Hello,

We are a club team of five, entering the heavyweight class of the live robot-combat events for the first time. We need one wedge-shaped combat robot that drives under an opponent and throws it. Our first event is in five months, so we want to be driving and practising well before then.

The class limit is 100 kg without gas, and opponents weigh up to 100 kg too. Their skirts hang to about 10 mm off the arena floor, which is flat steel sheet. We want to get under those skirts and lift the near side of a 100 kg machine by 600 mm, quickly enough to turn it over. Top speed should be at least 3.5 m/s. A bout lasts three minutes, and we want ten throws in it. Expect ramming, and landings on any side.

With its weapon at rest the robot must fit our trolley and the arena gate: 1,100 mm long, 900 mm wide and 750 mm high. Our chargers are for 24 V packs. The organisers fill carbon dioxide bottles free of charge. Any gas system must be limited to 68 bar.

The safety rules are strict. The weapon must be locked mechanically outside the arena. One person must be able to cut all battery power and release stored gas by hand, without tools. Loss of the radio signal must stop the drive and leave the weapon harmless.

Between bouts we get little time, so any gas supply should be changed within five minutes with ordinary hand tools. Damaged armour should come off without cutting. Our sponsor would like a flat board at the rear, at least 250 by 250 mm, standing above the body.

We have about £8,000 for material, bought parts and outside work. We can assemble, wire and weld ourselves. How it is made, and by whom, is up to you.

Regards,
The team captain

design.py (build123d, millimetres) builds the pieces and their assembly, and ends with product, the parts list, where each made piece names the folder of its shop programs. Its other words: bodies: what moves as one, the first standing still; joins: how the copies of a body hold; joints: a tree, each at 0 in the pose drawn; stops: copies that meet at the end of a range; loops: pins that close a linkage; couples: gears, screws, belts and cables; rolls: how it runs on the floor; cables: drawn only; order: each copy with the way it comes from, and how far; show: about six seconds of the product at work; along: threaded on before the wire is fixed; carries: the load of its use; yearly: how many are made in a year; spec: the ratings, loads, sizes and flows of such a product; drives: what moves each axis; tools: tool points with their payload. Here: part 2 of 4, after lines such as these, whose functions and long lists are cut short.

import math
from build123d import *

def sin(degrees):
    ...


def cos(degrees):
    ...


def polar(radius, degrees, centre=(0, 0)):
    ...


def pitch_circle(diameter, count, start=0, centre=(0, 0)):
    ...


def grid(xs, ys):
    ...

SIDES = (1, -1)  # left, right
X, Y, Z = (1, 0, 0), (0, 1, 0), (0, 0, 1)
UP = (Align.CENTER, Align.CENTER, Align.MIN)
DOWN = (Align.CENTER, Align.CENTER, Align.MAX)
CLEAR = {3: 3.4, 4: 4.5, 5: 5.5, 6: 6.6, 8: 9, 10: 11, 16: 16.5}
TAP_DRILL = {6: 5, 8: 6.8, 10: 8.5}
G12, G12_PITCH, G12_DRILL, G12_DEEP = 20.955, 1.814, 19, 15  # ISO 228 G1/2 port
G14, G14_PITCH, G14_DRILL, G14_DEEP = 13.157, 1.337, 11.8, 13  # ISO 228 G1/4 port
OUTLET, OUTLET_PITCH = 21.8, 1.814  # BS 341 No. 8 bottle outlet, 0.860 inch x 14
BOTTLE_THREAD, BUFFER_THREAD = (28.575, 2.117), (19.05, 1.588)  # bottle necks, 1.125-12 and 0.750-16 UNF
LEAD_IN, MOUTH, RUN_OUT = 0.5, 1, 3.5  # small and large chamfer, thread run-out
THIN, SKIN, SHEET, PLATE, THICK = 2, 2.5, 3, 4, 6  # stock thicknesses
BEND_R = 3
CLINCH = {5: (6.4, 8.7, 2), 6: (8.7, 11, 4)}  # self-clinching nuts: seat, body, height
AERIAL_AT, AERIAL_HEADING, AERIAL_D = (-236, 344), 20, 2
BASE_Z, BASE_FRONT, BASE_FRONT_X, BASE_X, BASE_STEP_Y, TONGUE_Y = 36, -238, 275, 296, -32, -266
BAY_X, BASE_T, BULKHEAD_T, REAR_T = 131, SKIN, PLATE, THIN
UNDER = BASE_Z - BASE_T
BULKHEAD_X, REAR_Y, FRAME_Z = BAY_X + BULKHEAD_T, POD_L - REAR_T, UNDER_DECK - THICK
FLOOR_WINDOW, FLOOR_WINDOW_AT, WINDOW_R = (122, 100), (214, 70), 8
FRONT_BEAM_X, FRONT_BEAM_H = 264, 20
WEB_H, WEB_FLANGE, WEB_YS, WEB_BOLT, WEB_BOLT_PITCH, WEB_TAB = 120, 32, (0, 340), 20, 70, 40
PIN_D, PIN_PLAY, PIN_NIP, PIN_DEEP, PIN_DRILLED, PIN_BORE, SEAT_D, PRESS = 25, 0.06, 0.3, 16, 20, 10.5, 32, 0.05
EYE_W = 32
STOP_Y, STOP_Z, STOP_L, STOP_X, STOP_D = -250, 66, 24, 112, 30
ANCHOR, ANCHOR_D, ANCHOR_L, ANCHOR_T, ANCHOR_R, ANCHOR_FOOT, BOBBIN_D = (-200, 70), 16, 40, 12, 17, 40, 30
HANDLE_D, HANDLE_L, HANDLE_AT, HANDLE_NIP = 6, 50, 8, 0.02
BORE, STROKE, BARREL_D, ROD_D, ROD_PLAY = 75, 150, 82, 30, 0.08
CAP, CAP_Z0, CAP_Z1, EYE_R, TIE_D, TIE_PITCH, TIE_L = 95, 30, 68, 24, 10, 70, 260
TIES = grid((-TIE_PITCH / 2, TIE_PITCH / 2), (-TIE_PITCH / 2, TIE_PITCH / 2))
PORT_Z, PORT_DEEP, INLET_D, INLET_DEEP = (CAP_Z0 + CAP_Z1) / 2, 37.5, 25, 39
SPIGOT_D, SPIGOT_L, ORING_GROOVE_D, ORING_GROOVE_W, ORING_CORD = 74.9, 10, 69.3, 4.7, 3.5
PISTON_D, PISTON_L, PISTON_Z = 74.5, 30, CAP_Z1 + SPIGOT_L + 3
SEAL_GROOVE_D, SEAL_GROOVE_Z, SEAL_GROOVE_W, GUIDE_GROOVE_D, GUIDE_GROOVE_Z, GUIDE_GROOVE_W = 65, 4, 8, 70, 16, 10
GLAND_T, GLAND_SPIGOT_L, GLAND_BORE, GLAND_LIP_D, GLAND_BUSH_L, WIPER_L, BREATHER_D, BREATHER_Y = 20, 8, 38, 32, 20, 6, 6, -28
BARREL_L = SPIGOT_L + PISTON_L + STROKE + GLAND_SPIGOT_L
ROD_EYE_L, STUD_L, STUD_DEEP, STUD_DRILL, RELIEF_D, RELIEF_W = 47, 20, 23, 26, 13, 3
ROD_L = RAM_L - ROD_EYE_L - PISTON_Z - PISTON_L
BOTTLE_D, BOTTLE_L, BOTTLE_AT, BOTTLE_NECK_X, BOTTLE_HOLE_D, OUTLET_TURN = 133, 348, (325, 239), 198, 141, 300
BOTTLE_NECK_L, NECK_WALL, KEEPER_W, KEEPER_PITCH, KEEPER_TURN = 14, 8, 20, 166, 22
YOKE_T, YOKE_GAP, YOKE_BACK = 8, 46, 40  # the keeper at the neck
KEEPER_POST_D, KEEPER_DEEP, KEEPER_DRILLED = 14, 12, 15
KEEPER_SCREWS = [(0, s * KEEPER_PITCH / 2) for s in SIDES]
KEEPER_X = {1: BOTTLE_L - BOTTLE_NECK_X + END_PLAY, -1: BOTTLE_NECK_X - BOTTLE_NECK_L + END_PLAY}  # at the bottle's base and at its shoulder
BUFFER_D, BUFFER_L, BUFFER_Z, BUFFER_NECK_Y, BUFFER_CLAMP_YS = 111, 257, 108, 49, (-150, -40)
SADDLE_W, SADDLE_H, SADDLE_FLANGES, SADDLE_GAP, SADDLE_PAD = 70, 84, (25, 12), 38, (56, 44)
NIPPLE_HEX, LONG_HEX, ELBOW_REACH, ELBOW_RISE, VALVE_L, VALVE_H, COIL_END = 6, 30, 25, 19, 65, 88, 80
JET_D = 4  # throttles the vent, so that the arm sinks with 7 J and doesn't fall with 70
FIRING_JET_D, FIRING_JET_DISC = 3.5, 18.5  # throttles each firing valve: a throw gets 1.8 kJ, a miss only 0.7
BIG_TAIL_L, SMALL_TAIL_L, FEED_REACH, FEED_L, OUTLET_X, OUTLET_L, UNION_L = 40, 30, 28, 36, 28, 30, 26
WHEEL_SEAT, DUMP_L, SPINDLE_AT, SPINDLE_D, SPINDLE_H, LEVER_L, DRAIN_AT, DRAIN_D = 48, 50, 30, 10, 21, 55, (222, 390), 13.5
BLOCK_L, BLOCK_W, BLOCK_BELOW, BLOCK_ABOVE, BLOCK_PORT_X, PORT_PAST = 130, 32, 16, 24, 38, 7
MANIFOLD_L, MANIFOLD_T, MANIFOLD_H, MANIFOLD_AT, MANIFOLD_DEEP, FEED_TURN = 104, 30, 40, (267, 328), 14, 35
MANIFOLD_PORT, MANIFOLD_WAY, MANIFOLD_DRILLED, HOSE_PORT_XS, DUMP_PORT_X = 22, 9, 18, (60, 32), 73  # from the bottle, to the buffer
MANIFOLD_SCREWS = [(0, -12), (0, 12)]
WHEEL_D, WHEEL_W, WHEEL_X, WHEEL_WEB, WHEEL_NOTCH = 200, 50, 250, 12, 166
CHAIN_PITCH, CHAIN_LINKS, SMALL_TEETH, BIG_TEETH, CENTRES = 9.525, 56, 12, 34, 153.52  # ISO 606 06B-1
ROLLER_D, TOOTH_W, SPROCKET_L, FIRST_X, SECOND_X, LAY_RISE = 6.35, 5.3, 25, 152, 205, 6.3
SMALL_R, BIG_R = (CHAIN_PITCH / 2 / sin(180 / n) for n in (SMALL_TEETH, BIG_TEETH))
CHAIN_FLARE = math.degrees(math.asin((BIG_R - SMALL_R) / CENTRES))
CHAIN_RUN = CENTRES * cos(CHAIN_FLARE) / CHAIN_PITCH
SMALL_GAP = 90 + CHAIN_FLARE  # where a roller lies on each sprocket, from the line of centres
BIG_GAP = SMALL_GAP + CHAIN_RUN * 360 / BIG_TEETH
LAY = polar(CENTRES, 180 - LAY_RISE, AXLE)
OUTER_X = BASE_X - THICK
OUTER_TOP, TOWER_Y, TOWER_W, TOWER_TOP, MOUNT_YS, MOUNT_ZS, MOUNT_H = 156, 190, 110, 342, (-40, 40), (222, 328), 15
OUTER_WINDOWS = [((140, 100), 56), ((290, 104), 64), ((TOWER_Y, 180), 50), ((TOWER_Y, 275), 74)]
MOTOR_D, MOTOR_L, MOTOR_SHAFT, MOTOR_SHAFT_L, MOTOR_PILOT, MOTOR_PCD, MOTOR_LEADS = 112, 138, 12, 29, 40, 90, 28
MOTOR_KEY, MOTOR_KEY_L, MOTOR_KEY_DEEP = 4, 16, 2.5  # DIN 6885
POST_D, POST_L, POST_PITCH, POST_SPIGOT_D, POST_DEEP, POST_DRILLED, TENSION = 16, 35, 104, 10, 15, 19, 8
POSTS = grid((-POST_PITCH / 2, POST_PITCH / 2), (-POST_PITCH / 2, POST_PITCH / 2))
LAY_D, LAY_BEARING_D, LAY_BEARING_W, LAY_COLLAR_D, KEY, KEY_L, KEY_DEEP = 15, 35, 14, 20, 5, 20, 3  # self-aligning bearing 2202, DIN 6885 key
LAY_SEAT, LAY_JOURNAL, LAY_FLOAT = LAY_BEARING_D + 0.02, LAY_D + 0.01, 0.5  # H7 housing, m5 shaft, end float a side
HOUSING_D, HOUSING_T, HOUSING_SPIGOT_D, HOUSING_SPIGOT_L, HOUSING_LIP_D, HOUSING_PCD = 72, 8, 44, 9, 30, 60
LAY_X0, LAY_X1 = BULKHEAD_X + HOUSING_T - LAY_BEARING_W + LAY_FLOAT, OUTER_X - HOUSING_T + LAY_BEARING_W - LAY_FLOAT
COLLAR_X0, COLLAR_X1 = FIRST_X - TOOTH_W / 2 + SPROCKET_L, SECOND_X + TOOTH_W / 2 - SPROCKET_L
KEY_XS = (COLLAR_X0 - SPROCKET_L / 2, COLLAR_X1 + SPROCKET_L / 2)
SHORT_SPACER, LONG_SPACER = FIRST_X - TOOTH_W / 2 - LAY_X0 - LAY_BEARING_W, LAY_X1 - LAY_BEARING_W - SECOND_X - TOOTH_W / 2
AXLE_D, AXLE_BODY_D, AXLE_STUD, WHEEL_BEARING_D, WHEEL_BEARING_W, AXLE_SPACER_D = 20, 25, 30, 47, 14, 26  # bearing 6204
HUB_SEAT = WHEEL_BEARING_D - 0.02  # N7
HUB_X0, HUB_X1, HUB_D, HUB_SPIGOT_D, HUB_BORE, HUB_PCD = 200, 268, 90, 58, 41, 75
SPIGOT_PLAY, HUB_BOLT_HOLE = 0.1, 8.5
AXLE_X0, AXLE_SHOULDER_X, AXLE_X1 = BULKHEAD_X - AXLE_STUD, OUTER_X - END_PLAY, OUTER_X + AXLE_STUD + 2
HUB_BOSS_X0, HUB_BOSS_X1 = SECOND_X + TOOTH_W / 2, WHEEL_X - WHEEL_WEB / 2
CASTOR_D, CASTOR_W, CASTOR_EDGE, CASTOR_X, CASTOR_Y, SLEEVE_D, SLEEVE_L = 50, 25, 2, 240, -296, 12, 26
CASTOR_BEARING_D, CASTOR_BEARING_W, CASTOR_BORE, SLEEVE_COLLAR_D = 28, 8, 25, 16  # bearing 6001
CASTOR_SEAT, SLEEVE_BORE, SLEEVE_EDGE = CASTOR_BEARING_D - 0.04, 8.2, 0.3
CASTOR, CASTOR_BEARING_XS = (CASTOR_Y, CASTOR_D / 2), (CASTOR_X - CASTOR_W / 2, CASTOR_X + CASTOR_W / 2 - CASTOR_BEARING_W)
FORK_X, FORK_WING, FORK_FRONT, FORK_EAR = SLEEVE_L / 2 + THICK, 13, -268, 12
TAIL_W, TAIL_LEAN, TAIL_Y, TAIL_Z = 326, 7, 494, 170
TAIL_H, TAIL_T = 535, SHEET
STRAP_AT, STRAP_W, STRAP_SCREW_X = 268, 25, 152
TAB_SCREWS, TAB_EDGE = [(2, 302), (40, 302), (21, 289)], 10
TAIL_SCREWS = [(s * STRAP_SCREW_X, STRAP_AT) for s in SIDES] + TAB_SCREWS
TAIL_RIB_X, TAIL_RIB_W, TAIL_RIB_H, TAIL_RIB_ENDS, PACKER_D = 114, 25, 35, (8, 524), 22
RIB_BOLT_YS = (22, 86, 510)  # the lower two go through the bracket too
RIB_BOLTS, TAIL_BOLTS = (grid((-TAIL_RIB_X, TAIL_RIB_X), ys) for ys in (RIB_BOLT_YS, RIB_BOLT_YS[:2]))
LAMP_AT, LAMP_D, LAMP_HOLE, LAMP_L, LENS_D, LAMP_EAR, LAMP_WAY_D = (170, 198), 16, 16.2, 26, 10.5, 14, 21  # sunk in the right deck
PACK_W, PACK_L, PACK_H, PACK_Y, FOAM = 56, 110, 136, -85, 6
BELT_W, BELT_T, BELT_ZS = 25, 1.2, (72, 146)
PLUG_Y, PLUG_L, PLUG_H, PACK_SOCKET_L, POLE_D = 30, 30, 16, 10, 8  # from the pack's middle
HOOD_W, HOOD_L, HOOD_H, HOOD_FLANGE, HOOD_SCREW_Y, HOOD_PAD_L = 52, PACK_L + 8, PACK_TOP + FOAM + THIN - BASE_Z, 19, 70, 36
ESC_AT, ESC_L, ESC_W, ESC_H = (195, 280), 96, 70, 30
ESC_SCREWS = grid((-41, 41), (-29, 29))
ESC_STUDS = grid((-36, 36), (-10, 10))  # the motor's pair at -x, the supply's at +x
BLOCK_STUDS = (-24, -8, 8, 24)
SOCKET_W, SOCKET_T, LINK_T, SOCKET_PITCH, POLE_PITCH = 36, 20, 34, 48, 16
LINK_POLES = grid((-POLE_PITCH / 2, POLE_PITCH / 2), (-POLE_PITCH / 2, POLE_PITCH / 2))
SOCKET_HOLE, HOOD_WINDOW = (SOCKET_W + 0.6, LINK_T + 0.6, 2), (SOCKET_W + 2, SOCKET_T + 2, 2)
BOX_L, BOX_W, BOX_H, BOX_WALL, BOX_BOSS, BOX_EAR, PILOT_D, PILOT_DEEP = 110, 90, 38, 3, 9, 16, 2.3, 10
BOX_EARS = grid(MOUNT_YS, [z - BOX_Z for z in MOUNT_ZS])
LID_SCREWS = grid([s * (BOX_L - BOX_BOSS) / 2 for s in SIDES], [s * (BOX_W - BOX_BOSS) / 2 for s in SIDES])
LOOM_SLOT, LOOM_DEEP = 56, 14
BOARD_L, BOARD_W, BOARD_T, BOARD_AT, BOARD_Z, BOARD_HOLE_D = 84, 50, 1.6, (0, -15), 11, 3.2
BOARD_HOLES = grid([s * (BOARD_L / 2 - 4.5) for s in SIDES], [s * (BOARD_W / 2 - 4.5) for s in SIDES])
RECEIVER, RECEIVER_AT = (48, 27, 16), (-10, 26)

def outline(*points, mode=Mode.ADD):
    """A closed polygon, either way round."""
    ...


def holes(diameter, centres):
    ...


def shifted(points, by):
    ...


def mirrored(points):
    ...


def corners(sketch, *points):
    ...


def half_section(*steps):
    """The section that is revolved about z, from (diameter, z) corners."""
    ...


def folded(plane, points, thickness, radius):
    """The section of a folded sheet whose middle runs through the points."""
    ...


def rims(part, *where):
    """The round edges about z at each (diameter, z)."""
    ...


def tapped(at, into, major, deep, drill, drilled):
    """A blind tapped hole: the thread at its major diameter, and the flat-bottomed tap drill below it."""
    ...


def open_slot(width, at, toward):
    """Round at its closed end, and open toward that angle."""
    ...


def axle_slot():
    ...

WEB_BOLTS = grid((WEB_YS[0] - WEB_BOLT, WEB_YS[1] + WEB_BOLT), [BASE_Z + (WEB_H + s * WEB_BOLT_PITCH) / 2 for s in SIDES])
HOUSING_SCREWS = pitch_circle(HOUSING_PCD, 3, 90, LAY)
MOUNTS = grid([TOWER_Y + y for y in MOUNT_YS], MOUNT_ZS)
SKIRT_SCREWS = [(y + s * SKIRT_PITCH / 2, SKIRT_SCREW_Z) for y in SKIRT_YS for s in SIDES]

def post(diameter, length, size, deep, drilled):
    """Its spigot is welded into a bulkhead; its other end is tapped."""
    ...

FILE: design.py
# ---- Ram
def make_base_cap():
    top, groove = CAP_Z1 + SPIGOT_L, CAP_Z1 + (SPIGOT_L - ORING_GROOVE_W) / 2
    with BuildPart() as cap:
        with BuildSketch(Plane.XY.offset(CAP_Z0)):
            Rectangle(CAP, CAP)
            holes(TIE_D, TIES)  # tapped M10
        extrude(amount=CAP_Z1 - CAP_Z0)
        revolve(half_section((0, CAP_Z1), (SPIGOT_D, CAP_Z1), (SPIGOT_D, groove), (ORING_GROOVE_D, groove), (ORING_GROOVE_D, groove + ORING_GROOVE_W),
                             (SPIGOT_D, groove + ORING_GROOVE_W), (SPIGOT_D, top), (0, top)), Axis.Z)
        chamfer(rims(cap, (SPIGOT_D, top)), LEAD_IN)
        with BuildSketch(Plane.YZ):  # the eye
            Circle(EYE_R)
            Rectangle(2 * EYE_R, CAP_Z0, align=(Align.CENTER, Align.MIN))
            holes(SEAT_D, [(0, 0)])
        extrude(amount=EYE_W / 2, both=True)
        for x, y in ((1, 0), (-1, 0), (0, 1)):  # two firing ports and the vent port
            tapped((x * CAP / 2, y * CAP / 2, PORT_Z), (-x, -y, 0), G12, G12_DEEP, G12_DRILL, PORT_DEEP)
        with Locations((0, 0, top)):
            Hole(INLET_D / 2, INLET_DEEP)
    return cap.part


def make_barrel():
    with BuildPart() as barrel:
        revolve(half_section((BORE, 0), (BARREL_D, 0), (BARREL_D, BARREL_L), (BORE, BARREL_L)), Axis.Z)
        chamfer(rims(barrel, (BORE, 0), (BORE, BARREL_L)), MOUTH)
    return barrel.part


def make_piston():
    with BuildPart() as piston:
        Cylinder(PISTON_D / 2, PISTON_L, align=UP)
        chamfer(piston.edges().filter_by(GeomType.CIRCLE), LEAD_IN)
        for d, z, w in ((SEAL_GROOVE_D, SEAL_GROOVE_Z, SEAL_GROOVE_W), (GUIDE_GROOVE_D, GUIDE_GROOVE_Z, GUIDE_GROOVE_W)):
            revolve(half_section((d, z), (BORE, z), (BORE, z + w), (d, z + w)), Axis.Z, mode=Mode.SUBTRACT)
        tapped((0, 0, PISTON_L), (0, 0, -1), 16, STUD_DEEP, 14, STUD_DRILL)
    return piston.part


def make_piston_rod():
    d, half = ROD_D - ROD_PLAY, ROD_L / 2
    with BuildPart() as rod:
        revolve(half_section((0, 0), (d, 0), (d, half), (RELIEF_D, half), (RELIEF_D, half + RELIEF_W), (16, half + RELIEF_W), (16, half + STUD_L), (0, half + STUD_L)), Axis.Z)
        chamfer(rims(rod, (d, half), (16, half + STUD_L)), MOUTH)
        mirror(about=Plane.XY)
    return rod.part


def make_gland_cap():
    with BuildPart() as cap:
        with BuildSketch():
            Rectangle(CAP, CAP)
            holes(CLEAR[TIE_D], TIES)
        extrude(amount=GLAND_T)
        Cylinder(SPIGOT_D / 2, GLAND_SPIGOT_L, align=DOWN)
        with Locations((0, 0, GLAND_T)):
            CounterBoreHole(GLAND_LIP_D / 2, GLAND_BORE / 2, GLAND_BUSH_L + WIPER_L)
        with Locations((0, BREATHER_Y, GLAND_T)):
            Hole(BREATHER_D / 2)
        chamfer(rims(cap, (SPIGOT_D, -GLAND_SPIGOT_L), (GLAND_BORE, GLAND_T)), LEAD_IN)
    return cap.part


def make_rod_eye():
    with BuildPart() as eye:
        with BuildSketch(Plane.YZ):
            Circle(EYE_R)
            Rectangle(2 * EYE_R, ROD_EYE_L, align=(Align.CENTER, Align.MAX))
            holes(SEAT_D, [(0, 0)])
        extrude(amount=EYE_W / 2, both=True)
        tapped((0, 0, -ROD_EYE_L), (0, 0, 1), 16, STUD_DEEP, 14, STUD_DRILL)
    return eye.part


# ---- Gas blocks
def make_buffer_block():
    with BuildPart() as block:
        with Locations((0, 0, -BLOCK_BELOW)):
            Box(BLOCK_L, BLOCK_W, BLOCK_BELOW + BLOCK_ABOVE, align=UP)
        for s in SIDES:
            tapped((s * BLOCK_L / 2, 0, 0), (-s, 0, 0), G14, G14_DEEP, G14_DRILL, BLOCK_L / 2 + 1)  # the gallery: feed and plug
            tapped((s * BLOCK_PORT_X, 0, BLOCK_ABOVE), (0, 0, -1), G12, G12_DEEP, G12_DRILL, BLOCK_ABOVE + PORT_PAST)  # to a firing valve
        tapped((0, -BLOCK_W / 2, 0), (0, 1, 0), G12, G12_DEEP, G12_DRILL, BLOCK_W / 2 + PORT_PAST)  # from the buffer
    return block.part


def make_manifold():
    """Its end at x = 0 is screwed to the left bulkhead, well inside the armour."""
    with BuildPart() as block:
        Box(MANIFOLD_L, MANIFOLD_T, MANIFOLD_H, align=(Align.MIN, Align.CENTER, Align.CENTER))
        tapped((MANIFOLD_L, 0, 0), (-1, 0, 0), G14, G14_DEEP, G14_DRILL, MANIFOLD_PORT)  # relief valve
        tapped((DUMP_PORT_X, MANIFOLD_T / 2, 0), (0, -1, 0), G14, G14_DEEP, G14_DRILL, MANIFOLD_PORT)  # dump valve
        for x in HOSE_PORT_XS:
            tapped((x, 0, -MANIFOLD_H / 2), Z, G14, G14_DEEP, G14_DRILL, MANIFOLD_PORT)
        with Locations(Plane.YZ.offset(MANIFOLD_L)):
            Hole(MANIFOLD_WAY / 2, MANIFOLD_L - min(HOSE_PORT_XS))  # the gallery that joins them
        for y, z in MANIFOLD_SCREWS:
            tapped((0, y, z), X, 6, MANIFOLD_DEEP, TAP_DRILL[6], MANIFOLD_DRILLED)
    return block.part


def make_firing_jet():
    """Lies under the hose tail in a firing valve's inlet."""
    return ring(FIRING_JET_DISC, FIRING_JET_D, THIN)


def make_buffer_stop():
    """A channel that stands on the base plate at each end of the buffer; its face is y = 0, its flanges point to +y."""
    x, (foot, top) = (SADDLE_W - THIN) / 2, SADDLE_FLANGES
    with BuildPart() as stop:
        extrude(folded(Plane.XY, [(-x, foot), (-x, THIN / 2), (x, THIN / 2), (x, foot)], THIN, BEND_R), amount=SADDLE_H, dir=Z)
        with BuildSketch(Plane.YZ):
            outline((foot, 0), (foot, SADDLE_H), (top, SADDLE_H))
        extrude(amount=SADDLE_W, both=True, mode=Mode.SUBTRACT)
        with BuildSketch(Plane.XZ):
            with Locations((0, BUFFER_Z - BASE_Z)):
                SlotCenterPoint((0, SADDLE_GAP), (0, 0), SADDLE_GAP)  # for the neck
        extrude(amount=-THIN, mode=Mode.SUBTRACT)
    return stop.part


def make_buffer_pad():
    """The buffer's axis is its origin."""
    with BuildPart() as pad:
        with BuildSketch():
            with Locations((0, BASE_Z + SADDLE_H - BUFFER_Z)):
                Rectangle(*SADDLE_PAD, align=(Align.CENTER, Align.MAX))
            open_slot(SADDLE_GAP, (0, 0), 90)
        extrude(amount=THIN)
    return pad.part


def make_bottle_keeper():
    """Across the bottle's base; it stays on when the bottle is changed."""
    with BuildPart() as keeper:
        with BuildSketch():
            SlotCenterToCenter(KEEPER_PITCH, KEEPER_W, rotation=90)
            holes(CLEAR[6], KEEPER_SCREWS)
        extrude(amount=THICK)
    return keeper.part


def make_neck_keeper():
    """A yoke on the bottle's shoulder; with its two screws out it slides off the neck, along x."""
    half = KEEPER_PITCH / 2
    with BuildPart() as keeper:
        with BuildSketch():
            SlotCenterToCenter(KEEPER_PITCH, KEEPER_W, rotation=90)
            outline((0, half), (0, -half), (KEEPER_W / 2, -half), (YOKE_BACK, -YOKE_GAP / 3), (YOKE_BACK, YOKE_GAP / 3), (KEEPER_W / 2, half))
            open_slot(YOKE_GAP, (0, 0), 180)
            holes(CLEAR[6], KEEPER_SCREWS)
        extrude(amount=YOKE_T)
    return keeper.part


def make_long_keeper_post():
    return post(KEEPER_POST_D, KEEPER_X[-1] - BULKHEAD_X, 6, KEEPER_DEEP, KEEPER_DRILLED)


def make_short_keeper_post():
    return post(KEEPER_POST_D, KEEPER_X[1] - BULKHEAD_X, 6, KEEPER_DEEP, KEEPER_DRILLED)


# ---- Drive
def make_outer_plate():
    front, rear, low = WEB_YS[0] - WEB_FLANGE, WEB_YS[1] + WEB_FLANGE, BASE_Z + 4
    y0, y1 = TOWER_Y - TOWER_W / 2, TOWER_Y + TOWER_W / 2
    with BuildPart() as plate:
        with BuildSketch() as side:
            outline((front, low), (rear, low), (rear, OUTER_TOP), (y1, OUTER_TOP), (y1, TOWER_TOP), (y0, TOWER_TOP), (y0, OUTER_TOP), (front, OUTER_TOP))
            fillet(side.vertices(), WINDOW_R)
            holes(CLEAR[8], WEB_BOLTS)
            holes(HOUSING_SPIGOT_D + 0.2, [LAY])
            holes(CLEAR[6], HOUSING_SCREWS)
            axle_slot()
            holes(CLEAR[4], MOUNTS)
            holes(CLINCH[6][0], SKIRT_SCREWS)
            for centre, diameter in OUTER_WINDOWS:
                holes(diameter, [centre])
        extrude(amount=THICK)
    return plate.part


def make_motor_plate():
    with BuildPart() as plate:
        with BuildSketch():
            RectangleRounded(POST_PITCH + 24, POST_PITCH + 24 + TENSION, 10)
            holes(MOTOR_PILOT + 0.2, [(0, 0)])
            holes(CLEAR[8], pitch_circle(MOTOR_PCD, 4, 45))
            with Locations(*POSTS):
                SlotCenterToCenter(TENSION, CLEAR[8], rotation=90, mode=Mode.SUBTRACT)  # to tension the chain
        extrude(amount=THICK)
    return plate.part


def make_bearing_housing():
    floor = HOUSING_T - LAY_BEARING_W
    with BuildPart() as housing:
        revolve(half_section((HOUSING_LIP_D, -HOUSING_SPIGOT_L), (HOUSING_SPIGOT_D, -HOUSING_SPIGOT_L), (HOUSING_SPIGOT_D, 0), (HOUSING_D, 0), (HOUSING_D, HOUSING_T),
                             (LAY_SEAT, HOUSING_T), (LAY_SEAT, floor), (HOUSING_LIP_D, floor)), Axis.Z)
        chamfer(rims(housing, (HOUSING_SPIGOT_D, -HOUSING_SPIGOT_L), (HOUSING_D, HOUSING_T), (LAY_SEAT, HOUSING_T)), LEAD_IN)
        with Locations(*[(x, y, HOUSING_T) for x, y in pitch_circle(HOUSING_PCD, 3)]):
            Hole(3)  # tapped M6
    return housing.part


def make_layshaft():
    """z is the robot's x."""
    with BuildPart() as shaft:
        d = LAY_JOURNAL
        revolve(half_section((0, LAY_X0), (d, LAY_X0), (d, COLLAR_X0), (LAY_COLLAR_D, COLLAR_X0), (LAY_COLLAR_D, COLLAR_X1), (d, COLLAR_X1), (d, LAY_X1), (0, LAY_X1)), Axis.Z)
        chamfer(rims(shaft, (d, LAY_X0), (d, LAY_X1)), MOUTH)
        with BuildSketch(Plane.YZ.offset(LAY_D / 2 - KEY_DEEP)):
            with Locations(*grid([0], KEY_XS)):
                SlotOverall(KEY_L, KEY, rotation=90)
        extrude(amount=KEY_DEEP, mode=Mode.SUBTRACT)
    return shaft.part


def make_axle():
    """z is the robot's x; an M16 stud at each end."""
    with BuildPart() as axle:
        revolve(half_section((0, AXLE_X0), (16, AXLE_X0), (16, BULKHEAD_X), (AXLE_BODY_D, BULKHEAD_X), (AXLE_BODY_D, HUB_X0), (AXLE_D, HUB_X0),
                             (AXLE_D, AXLE_SHOULDER_X), (16, AXLE_SHOULDER_X), (16, AXLE_X1), (0, AXLE_X1)), Axis.Z)
        chamfer(rims(axle, (16, AXLE_X0), (16, AXLE_X1), (AXLE_D, AXLE_SHOULDER_X)), MOUTH)
    return axle.part


def make_wheel_hub():
    """z is the robot's x; the sprocket sits on one spigot, the wheel on the other."""
    seat0, seat1, spigot = HUB_X0 + WHEEL_BEARING_W, HUB_X1 - WHEEL_BEARING_W, HUB_SPIGOT_D - SPIGOT_PLAY
    with BuildPart() as hub:
        revolve(half_section((HUB_SEAT, HUB_X0), (spigot, HUB_X0), (spigot, HUB_BOSS_X0), (HUB_D, HUB_BOSS_X0), (HUB_D, HUB_BOSS_X1), (spigot, HUB_BOSS_X1), (spigot, HUB_X1),
                             (HUB_SEAT, HUB_X1), (HUB_SEAT, seat1), (HUB_BORE, seat1), (HUB_BORE, seat0), (HUB_SEAT, seat0)), Axis.Z)
        chamfer(rims(hub, *grid((HUB_SEAT, spigot), (HUB_X0, HUB_X1))), LEAD_IN)
        with Locations(*[(x, y, HUB_BOSS_X1) for x, y in pitch_circle(HUB_PCD, 4)]):
            Hole(HUB_BOLT_HOLE / 2)
    return hub.part


def ring(outside, bore, length):
    with BuildPart() as sleeve:
        with BuildSketch():
            Circle(outside / 2)
            holes(bore, [(0, 0)])
        extrude(amount=length)
    return sleeve.part


def make_short_spacer():
    return ring(LAY_COLLAR_D, LAY_D + 0.25, SHORT_SPACER)


def make_long_spacer():
    return ring(LAY_COLLAR_D, LAY_D + 0.25, LONG_SPACER)


def make_hub_spacer():
    return ring(AXLE_SPACER_D, AXLE_D + 0.25, HUB_X1 - HUB_X0 - 2 * WHEEL_BEARING_W)


def make_axle_spacer():
    return ring(AXLE_SPACER_D, AXLE_D + 0.25, OUTER_X - HUB_X1)


# ---- Front rollers
def make_fork_plate():
    """Ties the legs of a fork; x runs outward from the roller's middle."""
    wing = FORK_X + FORK_WING
    with BuildPart() as plate:
        with BuildSketch():
            outline((-FORK_X, BASE_FRONT), (-FORK_X, FORK_FRONT), (FORK_X, FORK_FRONT), (wing, FORK_FRONT + FORK_WING), (wing, BASE_FRONT))
        extrude(amount=BASE_T)
    return plate.part


def make_fork_leg():
    with BuildPart() as leg:
        with BuildSketch():
            outline(polar(FORK_EAR, 80, CASTOR), polar(FORK_EAR, 270, CASTOR), (BASE_FRONT, UNDER - FRONT_BEAM_H), (BASE_FRONT, UNDER), (FORK_FRONT - 4, UNDER))
            with Locations(CASTOR):
                Circle(FORK_EAR)
            holes(8.4, [CASTOR])
        extrude(amount=THICK)
    return leg.part


def make_roller():
    """Hard and smooth, so that it slides sideways when the robot turns; a ball bearing is pressed into each side."""
    side, floor = CASTOR_W / 2, CASTOR_W / 2 - CASTOR_BEARING_W
    with BuildPart() as roller:
        revolve(half_section((CASTOR_BORE, 0), (CASTOR_D, 0), (CASTOR_D, side), (CASTOR_SEAT, side), (CASTOR_SEAT, floor), (CASTOR_BORE, floor)), Axis.Z)
        chamfer(rims(roller, (CASTOR_D, side)), CASTOR_EDGE)
        chamfer(rims(roller, (CASTOR_SEAT, side)), LEAD_IN)
        mirror(about=Plane.XY)
    return roller.part


def make_roller_sleeve():
    """Clamped between the fork's legs; its collar lies between the bearings."""
    end, collar = SLEEVE_L / 2, CASTOR_W / 2 - CASTOR_BEARING_W
    with BuildPart() as sleeve:
        revolve(half_section((SLEEVE_BORE, 0), (SLEEVE_COLLAR_D, 0), (SLEEVE_COLLAR_D, collar), (SLEEVE_D, collar), (SLEEVE_D, end), (SLEEVE_BORE, end)), Axis.Z)
        chamfer(rims(sleeve, (SLEEVE_D, end)), SLEEVE_EDGE)
        mirror(about=Plane.XY)
    return sleeve.part


# ---- Tail
def make_tail_plate():
    with BuildPart() as plate:
        with BuildSketch():
            RectangleRounded(TAIL_W, TAIL_H, 5, align=(Align.CENTER, Align.MIN))
            holes(CLEAR[8], RIB_BOLTS)
            holes(CLEAR[5], TAIL_SCREWS)
        extrude(amount=TAIL_T)
    return plate.part


def make_tail_strap():
    """Stiffens the plate from behind, and passes under both ribs"""
    (x0, top), (x1, _), _ = TAB_SCREWS
    with BuildPart() as strap:
        with BuildSketch():
            with Locations((0, STRAP_AT)):
                RectangleRounded(TAIL_W, STRAP_W - 1, 3)
            with Locations((x0 - TAB_EDGE, STRAP_AT)):
                RectangleRounded(x1 - x0 + 2 * TAB_EDGE, top + TAB_EDGE - STRAP_AT, TAB_EDGE, align=(Align.MIN, Align.MIN))
            holes(CLEAR[5], TAIL_SCREWS)
        extrude(amount=PLATE)
    return strap.part


def make_tail_rib():
    """A channel behind the tail plate, which the robot may land on; x runs up the plate, its back is z = 0"""
    with BuildPart() as rib:
        with BuildSketch(Plane.YZ.offset(TAIL_RIB_ENDS[0])):
            Rectangle(TAIL_RIB_W, TAIL_RIB_H, align=(Align.CENTER, Align.MIN))
            with Locations((0, SHEET)):
                Rectangle(TAIL_RIB_W - 2 * SHEET, TAIL_RIB_H, align=(Align.CENTER, Align.MIN), mode=Mode.SUBTRACT)
        extrude(amount=TAIL_RIB_ENDS[1] - TAIL_RIB_ENDS[0])
        with Locations(*[(up, 0, SHEET) for up in RIB_BOLT_YS]):
            Hole(CLEAR[8] / 2)
    return rib.part


def make_rib_packer():
    return ring(PACKER_D, CLEAR[8], PLATE)


# ---- Electrics
def make_battery_foam():
    with BuildPart() as foam:
        with BuildSketch():
            RectangleRounded(PACK_L - 6, PACK_H, 3)
        extrude(amount=FOAM)
    return foam.part


def make_battery_mat():
    with BuildPart() as mat:
        with BuildSketch():
            RectangleRounded(PACK_W, PACK_L, 3)
        extrude(amount=FOAM)
    return mat.part


def make_hood_half():
    """Two are welded into a hat over a pack, screwed to the base plate: it holds the pack down, and against a ram."""
    leg, top = (HOOD_L - THIN) / 2, HOOD_H - THIN / 2
    with BuildPart() as hood:
        section = [(0, top), (leg, top), (leg, THIN / 2), (HOOD_L / 2 + HOOD_FLANGE, THIN / 2)]
        extrude(folded(Plane.YZ, section, THIN, BEND_R), amount=HOOD_W / 2, both=True)
        with BuildSketch():
            with Locations((0, PLUG_Y)):
                RectangleRounded(*HOOD_WINDOW)
            with Locations((0, HOOD_SCREW_Y)):
                Circle(CLEAR[6] / 2)
        extrude(amount=HOOD_H, mode=Mode.SUBTRACT)
    return hood.part


def make_hood_pad():
    with BuildPart() as pad:
        with BuildSketch():
            RectangleRounded(HOOD_W, HOOD_PAD_L, 3)
        extrude(amount=FOAM)
    return pad.part


def make_radio_box():
    posts = shifted(BOARD_HOLES, BOARD_AT)
    with BuildPart() as box:
        with BuildSketch():
            RectangleRounded(BOX_L, BOX_W, BOX_BOSS / 2)
        extrude(amount=BOX_H)
        with BuildSketch(Plane.XY.offset(BOX_WALL)):
            Rectangle(BOX_L - 2 * BOX_WALL, BOX_W - 2 * BOX_WALL)
            with Locations(*LID_SCREWS):
                RectangleRounded(BOX_BOSS, BOX_BOSS, 2, mode=Mode.SUBTRACT)
        extrude(amount=BOX_H, mode=Mode.SUBTRACT)
        with BuildSketch():  # ears for the rubber mounts
            with Locations(*grid(MOUNT_YS, [0])):
                SlotCenterToCenter(MOUNT_ZS[1] - MOUNT_ZS[0], BOX_EAR, rotation=90)
            holes(CLEAR[4], BOX_EARS)
        extrude(amount=BOX_WALL)
        with Locations(*[(x, y, BOX_WALL) for x, y in posts]):
            Cylinder(3.75, BOARD_Z - BOX_WALL, align=UP)
        with Locations(*[(x, y, BOARD_Z) for x, y in posts]):
            Hole(PILOT_D / 2, BOARD_Z - 1.5)
        with Locations(*[(x, y, BOX_H) for x, y in LID_SCREWS]):
            Hole(PILOT_D / 2, PILOT_DEEP)
        with Locations((BOX_L / 2, 0, BOX_H)):
            Box(4 * BOX_WALL, LOOM_SLOT, LOOM_DEEP, align=DOWN, mode=Mode.SUBTRACT)  # the loom leaves here, under the lid
    return box.part


def make_radio_box_lid():
    with BuildPart() as lid:
        with BuildSketch():
            RectangleRounded(BOX_L, BOX_W, BOX_BOSS / 2)
            holes(CLEAR[3], LID_SCREWS)
        extrude(amount=THIN)
    return lid.part


def make_valve_board():
    with BuildPart() as board:
        with BuildSketch():
            Rectangle(BOARD_L, BOARD_W)
            holes(BOARD_HOLE_D, BOARD_HOLES)
        extrude(amount=BOARD_T)
    return board.part


# ---- Standard parts
NUT = {4: (7, 3.2, 5), 5: (8, 4.7, 6.2), 8: (13, 6.8, 9.2), 10: (16, 8.4, 11.4), 16: (24, 14.8, 19.6)}  # ISO 7040: flats, hexagon, height
WASHER = {8: (16, 8.4, 1.6), 10: (20, 10.5, 2), 16: (30, 17, 3)}  # ISO 7089
PIN_WASHER = (30, 10.5, 2.5)  # ISO 7093
BUTTON = {4: (7.6, 2.2, 2.5), 5: (9.5, 2.75, 3), 6: (10.5, 3.3, 4), 8: (14, 4.4, 5), 10: (17.5, 5.5, 6)}  # ISO 7380: head, height, key
SOCKET = {4: (7, 3), 6: (10, 5), 8: (13, 6), 10: (16, 8)}  # ISO 4762: head, key


def hexagon(flats, z, height, mode=Mode.ADD):
    with BuildSketch(Plane.XY.offset(z), mode=Mode.PRIVATE) as section:
        RegularPolygon(flats / 2, 6, major_radius=False)
    extrude(section.sketch, amount=height, mode=mode)


def cap_screw(d, length):
    head, key = SOCKET[d]
    with BuildPart() as screw:
        revolve(half_section((0, -length), (d - 1, -length), (d, 0.5 - length), (d, 0), (head, 0), (head, 0.9 * d), (head - 0.2 * d, d), (0, d)), Axis.Z)
        hexagon(key, d, -0.55 * d, Mode.SUBTRACT)
    return screw.part


def button_screw(d, length):
    head, height, key = BUTTON[d]
    with BuildPart() as screw:
        with BuildSketch(Plane.XZ):
            with BuildLine():
                Polyline((0.35 * d, height), (0, height), (0, -length), (d / 2 - 0.5, -length), (d / 2, 0.5 - length), (d / 2, 0), (head / 2, 0), (head / 2, 0.15 * height))
                RadiusArc((head / 2, 0.15 * height), (0.35 * d, height), -0.6 * head)
            make_face()
        revolve(axis=Axis.Z)
        hexagon(key, height, -0.6 * height, Mode.SUBTRACT)
    return screw.part


def tapping_screw(length):
    with BuildPart() as screw:
        revolve(half_section((0, -length), (0.6, -length), (2.9, 2.3 - length), (2.9, 0), (5.5, 0), (5.5, 1.4), (3.6, 2.4), (0, 2.4)), Axis.Z)
        with Locations((0, 0, 2.4)):
            Box(2.8, 0.7, 1.2, align=DOWN, mode=Mode.SUBTRACT)
            Box(0.7, 2.8, 1.2, align=DOWN, mode=Mode.SUBTRACT)
    return screw.part


def lock_nut(d):
    flats, high, over_all = NUT[d]
    with BuildPart() as nut:
        hexagon(flats, 0, high)
        Cone(0.47 * flats, 0.42 * flats, over_all, align=UP)
        Cylinder(d / 2, over_all, align=UP, mode=Mode.SUBTRACT)
    return nut.part


def plain_nut(d, flats, high):
    with BuildPart() as nut:
        hexagon(flats, 0, high)
        Cylinder(d / 2, high, align=UP, mode=Mode.SUBTRACT)
    return nut.part


def make_tie_rod():
    with BuildPart() as rod:
        Cylinder(TIE_D / 2, TIE_L, align=DOWN)
        chamfer(rod.edges().filter_by(GeomType.CIRCLE), 0.6)
    return rod.part


def make_tether_pin():
    """ISO 4017"""
    with BuildPart() as bolt:
        Cylinder(ANCHOR_D / 2, ANCHOR_L, align=DOWN)
        chamfer(rims(bolt, (ANCHOR_D, -ANCHOR_L)), 0.6)
        hexagon(24, 0, 10)
    return bolt.part


def make_lock_handle():
    with BuildPart() as dowel:
        Cylinder(HANDLE_D / 2, HANDLE_L, align=UP)
        chamfer(dowel.edges().filter_by(GeomType.CIRCLE), 0.6)
    return dowel.part


def make_set_screw():
    with BuildPart() as screw:
        Cylinder(2.5, 5, align=DOWN)
        chamfer(rims(screw, (5, -5)), 0.6)
        hexagon(2.5, 0, -2, Mode.SUBTRACT)
    return screw.part


def make_thumb_screw():
    with BuildPart() as screw:
        revolve(half_section((0, -8), (5, -8), (5, 0), (14, 0), (14, 4), (0, 4)), Axis.Z)
        chamfer(rims(screw, (5, -8), (14, 4)), LEAD_IN)
        with PolarLocations(7.1, 20):
            Cylinder(0.5, 4, align=UP, mode=Mode.SUBTRACT)  # knurl
    return screw.part


def clinch_nut(d):
    seat, body, height = CLINCH[d]
    with BuildPart() as nut:
        revolve(half_section((d, -0.9), (seat, -0.9), (seat, 0), (body, 0), (body, height), (d, height)), Axis.Z)
    return nut.part


def parallel_key(size, length, edge):
    with BuildPart() as key:
        with BuildSketch():
            SlotOverall(length, size)
        extrude(amount=size)
        chamfer(key.edges().filter_by(Plane.XY), edge)
    return key.part


def make_eye_bolt():
    with BuildPart() as bolt:
        revolve(half_section((0, -13), (6.5, -13), (8, -12.25), (8, 0), (20, 0), (20, 2.7), (4.5, 6), (0, 6)), Axis.Z)
        with Locations(Location((0, 0, 18), (90, 0, 0))):
            Torus(14, 4)
    return bolt.part

def make_arm_buffer():
    with BuildPart() as buffer:
        revolve(half_section((0, -14), (8, -14), (8, 0), (STOP_D, 0), (STOP_D, STOP_Z - BASE_Z), (0, STOP_Z - BASE_Z)), Axis.Z)
        fillet(rims(buffer, (STOP_D, STOP_Z - BASE_Z)), 3)
    return buffer.part


def make_box_mount():
    with BuildPart() as mount:
        revolve(half_section((0, -12), (4, -12), (4, 0), (15, 0), (15, MOUNT_H), (4, MOUNT_H), (4, MOUNT_H - 6), (0, MOUNT_H - 6)), Axis.Z)
    return mount.part


def grommet(hole, bore, panel):
    with BuildPart() as ring_:
        lip = hole + 4
        revolve(half_section((bore, -2), (lip, -2), (lip, 0), (hole, 0), (hole, panel), (lip, panel), (lip, panel + 2), (bore, panel + 2)), Axis.Z)
        fillet(rims(ring_, *grid((bore, lip), (-2, panel + 2))), 0.8)
    return ring_.part


# ---- Bought drive parts
def sprocket(teeth, bore, hub=0, key=0, key_top=0):
    """06B-1: teeth centred on z = 0, the hub along +z, a tooth gap and the keyway toward +x."""
    pitch_r, seat, flank = CHAIN_PITCH / 2 / sin(180 / teeth), 0.505 * ROLLER_D, 0.12 * ROLLER_D * (teeth + 2)
    tip_r, spread = pitch_r + 2, 70 - 45 / teeth
    end = polar(seat, 180 - spread, (pitch_r, 0))
    centre = polar(seat + flank, 180 - spread, (pitch_r, 0))
    tip = polar(flank, math.degrees(4.6 / flank) - spread, centre)
    with BuildPart() as wheel:
        with BuildSketch(mode=Mode.PRIVATE) as gap:
            with BuildLine():
                ThreePointArc(end, (pitch_r - seat, 0), (end[0], -end[1]))
                RadiusArc((end[0], -end[1]), (tip[0], -tip[1]), flank)
                Line((tip[0], -tip[1]), tip)
                RadiusArc(tip, end, flank)
            make_face()
        with BuildSketch():
            Circle(tip_r)
            with PolarLocations(0, teeth):
                add(gap.sketch, mode=Mode.SUBTRACT)
        extrude(amount=TOOTH_W / 2, both=True)
        if hub:
            Cylinder(hub / 2, SPROCKET_L - TOOTH_W / 2, align=UP)
            Box(key_top, key, 2 * SPROCKET_L, align=(Align.MIN, Align.CENTER, Align.CENTER), mode=Mode.SUBTRACT)
        Cylinder(bore / 2, 2 * SPROCKET_L, mode=Mode.SUBTRACT)
    return wheel.part


def make_motor_sprocket():
    with BuildPart() as wheel:
        add(sprocket(SMALL_TEETH, MOTOR_SHAFT, 25, MOTOR_KEY, 7.8))
        with Locations(Plane((0, 0, SPROCKET_L / 2), z_dir=(0, 1, 0))):
            Cylinder(2.5, 13, align=UP, mode=Mode.SUBTRACT)  # M5 set screw
    return wheel.part


def make_wheel_sprocket():
    with BuildPart() as wheel:
        add(sprocket(BIG_TEETH, HUB_SPIGOT_D))
        with PolarLocations(HUB_PCD / 2, 4):
            Cylinder(HUB_BOLT_HOLE / 2, TOOTH_W, mode=Mode.SUBTRACT)
    return wheel.part


def make_chain():
    """Closed round the small sprocket at the origin and the big one at x = CENTRES."""
    wrap = BIG_TEETH * (0.5 + CHAIN_FLARE / 180)

    def roller(k):
        if k < CHAIN_RUN:
            return polar(k * CHAIN_PITCH, CHAIN_FLARE, polar(SMALL_R, SMALL_GAP))
        if k < CHAIN_RUN + wrap:
            return polar(BIG_R, BIG_GAP - k * 360 / BIG_TEETH, (CENTRES, 0))
        if k < 2 * CHAIN_RUN + wrap:
            return polar((k - CHAIN_RUN - wrap) * CHAIN_PITCH, 180 - CHAIN_FLARE, polar(BIG_R, -SMALL_GAP, (CENTRES, 0)))
        return polar(SMALL_R, SMALL_GAP + (CHAIN_LINKS - k) * 360 / SMALL_TEETH)

    pins = [roller(k) for k in range(CHAIN_LINKS)]
    links = [Location(((a[0] + b[0]) / 2, (a[1] + b[1]) / 2), math.degrees(math.atan2(b[1] - a[1], b[0] - a[0]))) for a, b in zip(pins, pins[1:] + pins[:1])]
    with BuildPart() as chain:
        for z, thick, these in ((2.86, 1.4, links[::2]), (4.32, 1.05, links[1::2])):  # inner and outer plates
            with BuildSketch(Plane.XY.offset(z), Plane.XY.offset(-z - thick)):
                with Locations(*these):
                    SlotCenterToCenter(CHAIN_PITCH, 8.26)
            extrude(amount=thick)
        with Locations(*pins):
            Cylinder(ROLLER_D / 2, 5.72)
            Cylinder(1.64, 13.5)
    return chain.part


def make_motor_case():
    """The mounting face is z = 0, the can runs along +z; x points rearward."""
    with BuildPart() as case:
        revolve(half_section((MOTOR_SHAFT + 0.1, -1.2), (MOTOR_PILOT, -1.2), (MOTOR_PILOT, 0), (MOTOR_D, 0), (MOTOR_D, 12), (MOTOR_D - 3, 12), (MOTOR_D - 3, MOTOR_L - 22), (MOTOR_D, MOTOR_L - 22),
                             (MOTOR_D, MOTOR_L - 6), (MOTOR_D - 12, MOTOR_L), (0, MOTOR_L), (0, MOTOR_L - 8), (MOTOR_SHAFT + 0.1, MOTOR_L - 8), (MOTOR_SHAFT + 0.1, MOTOR_L - 24), (71, MOTOR_L - 24), (71, 14), (MOTOR_SHAFT + 0.1, 14)), Axis.Z)
        with Locations(*pitch_circle(MOTOR_PCD, 4, 45)):
            Cylinder(4, 13, align=UP, mode=Mode.SUBTRACT)  # tapped M8
        with Locations((0, 0, MOTOR_L)):
            with PolarLocations(34, 8):
                Box(18, 9, 2, align=DOWN, mode=Mode.SUBTRACT)  # vents under their mesh
        with Locations(Plane((MOTOR_D / 2 - 6, 0, MOTOR_LEADS), x_dir=(0, 1, 0), z_dir=(1, 0, 0))):
            Box(40, 20, 10, align=UP)  # terminal block
            with Locations((-10, 0), (10, 0)):
                Cylinder(3, 16, align=UP)
    return case.part


def make_motor_rotor():
    with BuildPart() as rotor:
        revolve(half_section((0, -MOTOR_SHAFT_L), (MOTOR_SHAFT - 1, -MOTOR_SHAFT_L), (MOTOR_SHAFT, LEAD_IN - MOTOR_SHAFT_L), (MOTOR_SHAFT, 14.2), (70, 14.2), (70, MOTOR_L - 24.2), (MOTOR_SHAFT, MOTOR_L - 24.2),
                             (MOTOR_SHAFT, MOTOR_L - 9), (0, MOTOR_L - 9)), Axis.Z)
        with BuildSketch(Plane.YZ.offset(MOTOR_SHAFT / 2)):
            with Locations((0, -MOTOR_SHAFT_L / 2)):
                SlotOverall(MOTOR_KEY_L, MOTOR_KEY, rotation=90)
        extrude(amount=-MOTOR_KEY_DEEP, mode=Mode.SUBTRACT)
    return rotor.part


def make_wheel():
    w, web = WHEEL_W / 2, WHEEL_WEB / 2
    with BuildPart() as wheel:
        revolve(half_section((HUB_SPIGOT_D, -web), (128, -web), (140, -w), (WHEEL_D, -w), (WHEEL_D, w), (140, w), (128, web), (HUB_SPIGOT_D, web)), Axis.Z)
        fillet(rims(wheel, (WHEEL_D, -w), (WHEEL_D, w)), 8)
        with PolarLocations(HUB_PCD / 2, 4):
            Cylinder(HUB_BOLT_HOLE / 2, WHEEL_WEB, mode=Mode.SUBTRACT)
    return wheel.part


# ---- Bought gas parts
def make_oring():
    with BuildPart() as seal:
        Torus((ORING_GROOVE_D + ORING_CORD) / 2, ORING_CORD / 2)
    return seal.part


def make_piston_seal():
    """A U-cup whose lips open toward z = 0."""
    with BuildPart() as seal:
        lip = BORE + 1.5
        revolve(half_section((SEAL_GROOVE_D, 0), (SEAL_GROOVE_D + 3, 0), (SEAL_GROOVE_D + 5, 3.5), (BORE - 3, 0), (BORE - 1, 0), (lip, 1.2), (BORE - 0.3, 4), (BORE - 0.3, 7), (SEAL_GROOVE_D, 7)), Axis.Z)
    return seal.part


def make_guide_ring():
    with BuildPart() as guide:
        with BuildSketch():
            Circle((BORE - ROD_PLAY) / 2)
            Circle(GUIDE_GROOVE_D / 2, mode=Mode.SUBTRACT)
            Rectangle(2, BORE, align=(Align.CENTER, Align.MIN), mode=Mode.SUBTRACT)  # the split
        extrude(amount=GUIDE_GROOVE_W - 0.3)
    return guide.part


def make_wiper():
    with BuildPart() as wiper:
        revolve(half_section((ROD_D + 3, 0), (GLAND_BORE + PRESS, 0), (GLAND_BORE + PRESS, WIPER_L), (ROD_D + 3, WIPER_L), (ROD_D, WIPER_L + 2), (ROD_D, WIPER_L)), Axis.Z)
    return wiper.part


def bottle(diameter, length, major):
    """The tapped neck's face is z = 0, the bottle hangs below it."""
    with BuildPart() as vessel:
        for wall, mode in ((0, Mode.ADD), (6, Mode.SUBTRACT)):
            r, shoulder = diameter / 2 - wall, -BOTTLE_NECK_L - diameter * 0.36
            with BuildSketch(Plane.XZ) as section:
                with BuildLine():
                    neck = (major / 2 + NECK_WALL - wall, -BOTTLE_NECK_L - wall)
                    Polyline(neck, (neck[0], -3 * wall), (0, -3 * wall), (0, 1.5 * wall - length), (r, 1.5 * wall - length), (r, shoulder))
                    TangentArc((r, shoulder), neck, tangent=(0, 1))
                make_face()
                fillet(corners(section, (r, 1.5 * wall - length)), 14 - wall)
            revolve(axis=Axis.Z, mode=mode)
        Cylinder(major / 2, 20, align=DOWN, mode=Mode.SUBTRACT)
    return vessel.part


def pipe_clamp(diameter, reach):
    """Rubber-lined, in two halves with ears on y; its M10 boss ends at x = reach."""
    r = diameter / 2
    with BuildPart() as clamp:
        with BuildSketch():
            Circle(r + 4)
            Rectangle(9, diameter + 40)
        extrude(amount=12.5, both=True)
        with Locations(Plane((reach, 0, 0), z_dir=(-1, 0, 0))):
            Cylinder(9, reach - r, align=UP)
            Cylinder(5, reach - r - 1.5, align=UP, mode=Mode.SUBTRACT)
        with Locations(*[Plane((0, s * (r + 13), 0), z_dir=(1, 0, 0)) for s in SIDES]):
            Cylinder(5, 17)  # heads and nuts of its two screws
        Cylinder(r, 25, mode=Mode.SUBTRACT)
    return clamp.part


def make_bottle_valve():
    """Screws into the neck at z = 0; the outlet points along +x, the spindle along +z."""
    up = Plane.XZ.rotated((0, 0, OUTLET_TURN - 90))
    with BuildPart() as valve:
        revolve(half_section((0, -16), (BOTTLE_THREAD[0], -16), (BOTTLE_THREAD[0], 0), (42, 0), (42, 3), (12, 3), (12, WHEEL_SEAT), (8, WHEEL_SEAT), (8, WHEEL_SEAT + 8), (0, WHEEL_SEAT + 8)), Axis.Z)
        hexagon(30, 3, WHEEL_SEAT - 6)
        with Locations(Plane((0, 0, OUTLET_X), z_dir=(1, 0, 0))):
            Cylinder(OUTLET / 2, OUTLET_L, align=UP)
            Cylinder(6, 24, align=DOWN)  # burst disc
            Cylinder(2.5, OUTLET_L, align=UP, mode=Mode.SUBTRACT)
        with Locations((0, 0, -16)):
            Cylinder(2.5, 18 + OUTLET_X, align=UP, mode=Mode.SUBTRACT)
        with BuildLine(up) as path:  # the anti-siphon tube ends in the gas above the liquid
            FilletPolyline((0, -16), (0, -70), (BOTTLE_D / 2 - 11, -70), radius=25)
        with BuildSketch(Plane.XY.offset(-16)):
            Circle(3.5)
            Circle(2.5, mode=Mode.SUBTRACT)
        sweep(path=path.wire())
    return valve.part


def make_hand_wheel():
    with BuildPart() as wheel:
        revolve(half_section((8.2, 0), (50, 0), (50, 12), (0, 12), (0, 8.2), (8.2, 8.2)), Axis.Z)
        with PolarLocations(28, 8):
            Cylinder(6, 12, align=UP, mode=Mode.SUBTRACT)
    return wheel.part


def make_bottle_union():
    with BuildPart() as union:
        hexagon(28, -11, 16)
        Cylinder(7.5, UNION_L, align=UP)
        Cylinder(OUTLET / 2, 11, align=DOWN, mode=Mode.SUBTRACT)
        Cylinder(3, UNION_L, align=UP, mode=Mode.SUBTRACT)
    return union.part


def hose_tail(major, stud, flats, ferrule, length, bore):
    """The face that bears on the sealing ring is z = 0, the thread points to -z."""
    with BuildPart() as tail:
        revolve(half_section((0, -stud), (major, -stud), (major, 0), (ferrule - 4, 0), (ferrule - 4, 10), (ferrule, 10), (ferrule, length), (0, length)), Axis.Z)
        hexagon(flats, 0, 7)
        Cylinder(bore / 2, 2 * length, mode=Mode.SUBTRACT)
    return tail.part


def nipple(lower, bore, length):
    """G1/2 above its hexagon, the lower thread below it."""
    with BuildPart() as fitting:
        revolve(half_section((0, -12), (lower, -12), (lower, 0), (G12, 0), (G12, length + 12), (0, length + 12)), Axis.Z)
        hexagon(27, 0, length)
        Cylinder(bore / 2, 2 * (length + 12), mode=Mode.SUBTRACT)
    return fitting.part


def make_vent_jet():
    with BuildPart() as jet:
        Cylinder(G12 / 2, 12, align=DOWN)
        hexagon(24, 0, NIPPLE_HEX)
        Cylinder(JET_D / 2, 30, mode=Mode.SUBTRACT)
    return jet.part


def elbow(major, body, bore, reach, rise, outlet, outlet_l):
    """The port's face is z = 0; the outlet leaves along +x, at z = reach."""
    with BuildPart() as fitting:
        Cylinder(major / 2, 11, align=DOWN)
        hexagon(body, 0, 7)
        Cylinder(body / 2 - 2, reach + body / 2 - 2, align=UP)
        with Locations(Plane((0, 0, reach), z_dir=(1, 0, 0))):
            Cylinder(body / 2 - 2.5, rise, align=UP)
            Cylinder(outlet / 2, rise + outlet_l, align=UP)
            Cylinder(bore / 2 - 0.5, rise + outlet_l, align=UP, mode=Mode.SUBTRACT)
        with Locations((0, 0, -11)):
            Cylinder(bore / 2, 11 + reach + bore / 2, align=UP, mode=Mode.SUBTRACT)
    return fitting.part


def make_solenoid_valve():
    """Ports at z = 0 and z = VALVE_L, the coil along +y."""
    with BuildPart() as valve:
        with BuildSketch():
            RectangleRounded(32, 30, 8)
        extrude(amount=VALVE_L)
        with Locations(Plane((0, 0, VALVE_L / 2), x_dir=(1, 0, 0), z_dir=(0, 1, 0))):
            Box(32, 36, 34, align=UP)  # bonnet
            Cylinder(6, VALVE_H, align=UP)  # armature tube
            with Locations((0, 0, COIL_END)):
                Cylinder(16, 42, align=DOWN)  # coil
        for z, way in ((0, UP), (VALVE_L, DOWN)):
            with Locations((0, 0, z)):
                Cylinder(G12 / 2, G12_DEEP, align=way, mode=Mode.SUBTRACT)
        Cylinder(6, VALVE_L, align=UP, mode=Mode.SUBTRACT)
    return valve.part


def make_relief_valve():
    with BuildPart() as valve:
        revolve(half_section((0, -12), (G14, -12), (G14, 0), (18, 0), (18, 40), (12, 44), (0, 44)), Axis.Z)
        hexagon(19, 0, 9)
        with Locations((0, 0, -12)):
            Cylinder(3, 38, align=UP, mode=Mode.SUBTRACT)
        with Locations(Plane((0, 0, 24), z_dir=(1, 0, 0))):
            Cylinder(2.5, 20, mode=Mode.SUBTRACT)  # blow-off holes
    return valve.part


def make_dump_valve():
    """The lever's spindle points along +x."""
    with BuildPart() as valve:
        Cylinder(G14 / 2, 10, align=DOWN)
        hexagon(22, 0, DUMP_L)
        with Locations(Plane((0, 0, SPINDLE_AT), z_dir=X)):
            Cylinder(SPINDLE_D / 2 + 2, SPINDLE_H, align=UP)
            Cylinder(SPINDLE_D / 2, SPINDLE_H + 5, align=UP)
        with Locations((0, 0, -10)):
            Cylinder(3.5, 60, align=UP, mode=Mode.SUBTRACT)
        with Locations((0, 0, DUMP_L)):
            Cylinder(G14 / 2, G14_DEEP, align=DOWN, mode=Mode.SUBTRACT)
    return valve.part


def make_dump_lever():
    """Along +x it lies across the bore, shut."""
    with BuildPart() as lever:
        with BuildSketch():
            SlotCenterPoint((LEVER_L / 2 - 4, 0), (0, 0), 16)
            holes(SPINDLE_D + 0.2, [(0, 0)])
        extrude(amount=4)
    return lever.part


def make_port_plug():
    with BuildPart() as plug:
        revolve(half_section((0, -12), (G14, -12), (G14, -2), (11, -2), (11, 0), (18, 0), (18, 3), (0, 3)), Axis.Z)
        chamfer(rims(plug, (G14, -12)), 0.7 * G14_PITCH)
        chamfer(rims(plug, (18, 3)), 0.5)
        hexagon(6, 3, -7, Mode.SUBTRACT)
    return plug.part


# ---- Bought electrics
def make_battery_pack():
    """Its socket is on top, with a pin for each pole."""
    with BuildPart() as pack:
        with BuildSketch():
            RectangleRounded(PACK_W, PACK_L, 6)
        extrude(amount=PACK_H)
        with BuildSketch(Plane((0, PLUG_Y, PACK_H))):
            RectangleRounded(SOCKET_W, SOCKET_T, 2)
            add(keyed_spigot(0), mode=Mode.SUBTRACT)
        extrude(amount=PACK_SOCKET_L)
        with Locations(*[(s * POLE_PITCH / 2, PLUG_Y, PACK_H) for s in SIDES]):
            Cylinder(POLE_D / 2, PACK_SOCKET_L + PLUG_H - 4, align=UP)
    return pack.part


def keyed_spigot(grow):
    """Two corners are cut off, so that it goes in one way round only."""
    with BuildSketch(mode=Mode.PRIVATE) as section:
        Rectangle(SOCKET_W - 4 + grow, SOCKET_T - 4 + grow)
        chamfer(section.vertices().group_by(Axis.X)[0], 3)
    return section.sketch


def make_pack_plug():
    """It goes in downward; its leads leave along +y."""
    with BuildPart() as plug:
        with BuildSketch():
            RectangleRounded(SOCKET_W, PLUG_L, 2)
        extrude(amount=PLUG_H)
        extrude(keyed_spigot(PRESS), amount=1 - PACK_SOCKET_L)
        with Locations(*[Plane((s * POLE_PITCH / 2, PLUG_L / 2, PLUG_H / 2), z_dir=Y) for s in SIDES]):
            Hole(4.2, PLUG_L / 2)  # a lead with its crimped contact in each
        with Locations(*[(s * POLE_PITCH / 2, 0, PLUG_H - 2) for s in SIDES]):
            Cylinder(POLE_D / 2 + 0.5, PLUG_H + PACK_SOCKET_L, align=DOWN, mode=Mode.SUBTRACT)  # for the pack's pins
    return plug.part


def make_battery_strap():
    """A loop round the pack and through two slots of the bulkhead; x is the robot's."""
    span = BULKHEAD_T + FOAM + PACK_W
    with BuildPart() as strap:
        with BuildSketch():
            for grow, mode in ((BELT_T, Mode.ADD), (0, Mode.SUBTRACT)):
                with Locations((BAY_X + span / 2, 0)):
                    RectangleRounded(span + 2 * grow, PACK_L + 2 * grow, 0.5 + grow, mode=mode)
        extrude(amount=BELT_W / 2, both=True)
        with Locations(Plane.YZ.offset(BAY_X)):
            Hole(CLEAR[4] / 2, BELT_T)  # an eyelet for its screw
    return strap.part


def make_speed_controller():
    with BuildPart() as controller:
        with BuildSketch():
            RectangleRounded(ESC_L, ESC_W, 3)
            holes(CLEAR[4], ESC_SCREWS)
        extrude(amount=4)
        Box(ESC_L - 4, 46, ESC_H - 10, align=UP)
        with GridLocations(8, 0, 8, 1):
            Box(2, ESC_W, ESC_H - 10, align=UP)  # fins
        Box(50, 50, ESC_H, align=UP)  # fan
        with BuildSketch(Plane.XY.offset(ESC_H)):
            Circle(23)
            holes(20, [(0, 0)])
            with PolarLocations(0, 2, 45, 180):
                Rectangle(48, 3, mode=Mode.SUBTRACT)
        extrude(amount=-8, mode=Mode.SUBTRACT)
        with Locations(*ESC_STUDS):
            Cylinder(4, ESC_H - 4, align=UP)
    return controller.part


def make_terminal_block():
    with BuildPart() as block:
        with BuildSketch():
            RectangleRounded(TOWER_W - 10, 24, 6)
            holes(CLEAR[4], grid(MOUNT_YS, [0]))
        extrude(amount=6)
        Box(64, 22, 12, align=UP)
        with Locations(*grid(BLOCK_STUDS, [0])):
            Cylinder(4, 20, align=UP)
    return block.part


def make_link_socket():
    """The panel's top is z = 0. The rear poles come from a pack each, the front poles go to the fuses; the small one is the charger's minus."""
    with BuildPart() as socket:
        with BuildSketch():
            RectangleRounded(SOCKET_PITCH + 10, LINK_T + 4, 4)
            holes(CLEAR[4], mirrored([(SOCKET_PITCH / 2, 0)]))
        extrude(amount=3)
        with BuildSketch():
            RectangleRounded(SOCKET_W, LINK_T, 2)
        extrude(amount=-18)
        with BuildSketch(Plane.XY.offset(3)):
            RectangleRounded(SOCKET_W - 3, LINK_T - 3, 2)
        extrude(amount=-13, mode=Mode.SUBTRACT)
        with Locations(*[(x, y, -18) for x, y in LINK_POLES]):
            Cylinder(4.5, 5, align=DOWN)  # solder cups
        with Locations((0, 0, -18)):
            Cylinder(2, 5, align=DOWN)
    return socket.part


def make_link_plug():
    with BuildPart() as plug:
        with BuildSketch(Plane.XY.offset(3)):
            RectangleRounded(SOCKET_W - 3 + PRESS, LINK_T - 3 + PRESS, 2)
        extrude(amount=-12)
        with BuildSketch(Plane.XY.offset(3)):
            RectangleRounded(SOCKET_W, LINK_T, 2)
        extrude(amount=14)
        for x, y in LINK_POLES[::2]:  # a loop of cable for each pack, which it is pulled by
            with BuildLine(Plane.YZ.offset(x)) as loop:
                FilletPolyline((y, 17), (y, 26), (y - 8, 58), (8 - y, 58), (-y, 26), (-y, 17), radius=12)
            with BuildSketch(Plane.XY.offset(17)):
                with Locations((x, y)):
                    Circle(4)
            sweep(path=loop.wire())
    return plug.part


def make_aerial_plug():
    """One half is crimped on the whip's lower end; the lead's half is pulled off through the door before the pod is lifted. Both are drawn as one"""
    with BuildPart() as plug:
        Cylinder(2.5, 14, align=DOWN)
        Cylinder(AERIAL_D / 2, 5, align=DOWN, mode=Mode.SUBTRACT)
    return plug.part


def make_receiver():
    with BuildPart() as receiver:
        Box(*RECEIVER, align=UP)
        fillet(receiver.edges().filter_by(Axis.Z), 2)
    return receiver.part


def make_lamp_bezel():
    with BuildPart() as bezel:
        revolve(half_section((0, -LAMP_L), (LAMP_D, -LAMP_L), (LAMP_D, 0), (18, 0), (18, 2), (LENS_D, 2), (LENS_D, -2), (0, -2)), Axis.Z)
        chamfer(rims(bezel, (18, 2)), 0.7)
        chamfer(rims(bezel, (LAMP_D, -LAMP_L)), 0.4)
    return bezel.part


def make_lamp_lens():
    with BuildPart() as lens:
        with Locations((0, 0, -2)):
            Cylinder(LENS_D / 2 - 0.03, 5.8, align=UP)
        fillet(lens.edges().group_by(Axis.Z)[-1], 1.7)
    return lens.part


def make_lamp_nut():
    with BuildPart() as nut:
        hexagon(19, -THIN, -2.5)
        Cylinder(LAMP_D / 2 + 0.03, LAMP_L, align=DOWN, mode=Mode.SUBTRACT)
    return nut.part


# ---- Places
def across(side, x, at, out=1, turn=0):
    """On that side, x from the middle, at (y, z); the piece's z points outward, or inward with out=-1."""
    return Location(Plane((side * x, *at), x_dir=(0, cos(turn), sin(turn)), z_dir=(side * out, 0, 0)))


def upright(side, x, thickness, at=(0, 0)):
    """For a plate drawn in (y, z) whose inner face is x from the middle."""
    return Location(Plane((x if side > 0 else -x - thickness, *at), x_dir=(0, 1, 0), z_dir=(1, 0, 0)))


def turned_over(side, thickness):
    """The left side's plate serves on the right, face down."""
    return Location() if side > 0 else Location((0, 0, thickness), (0, 180, 0))


def facing(at, way, x=None):
    return Location(Plane(at, x_dir=x, z_dir=way))


def below(x, y, z):
    return Location((x, y, z), (180, 0, 0))
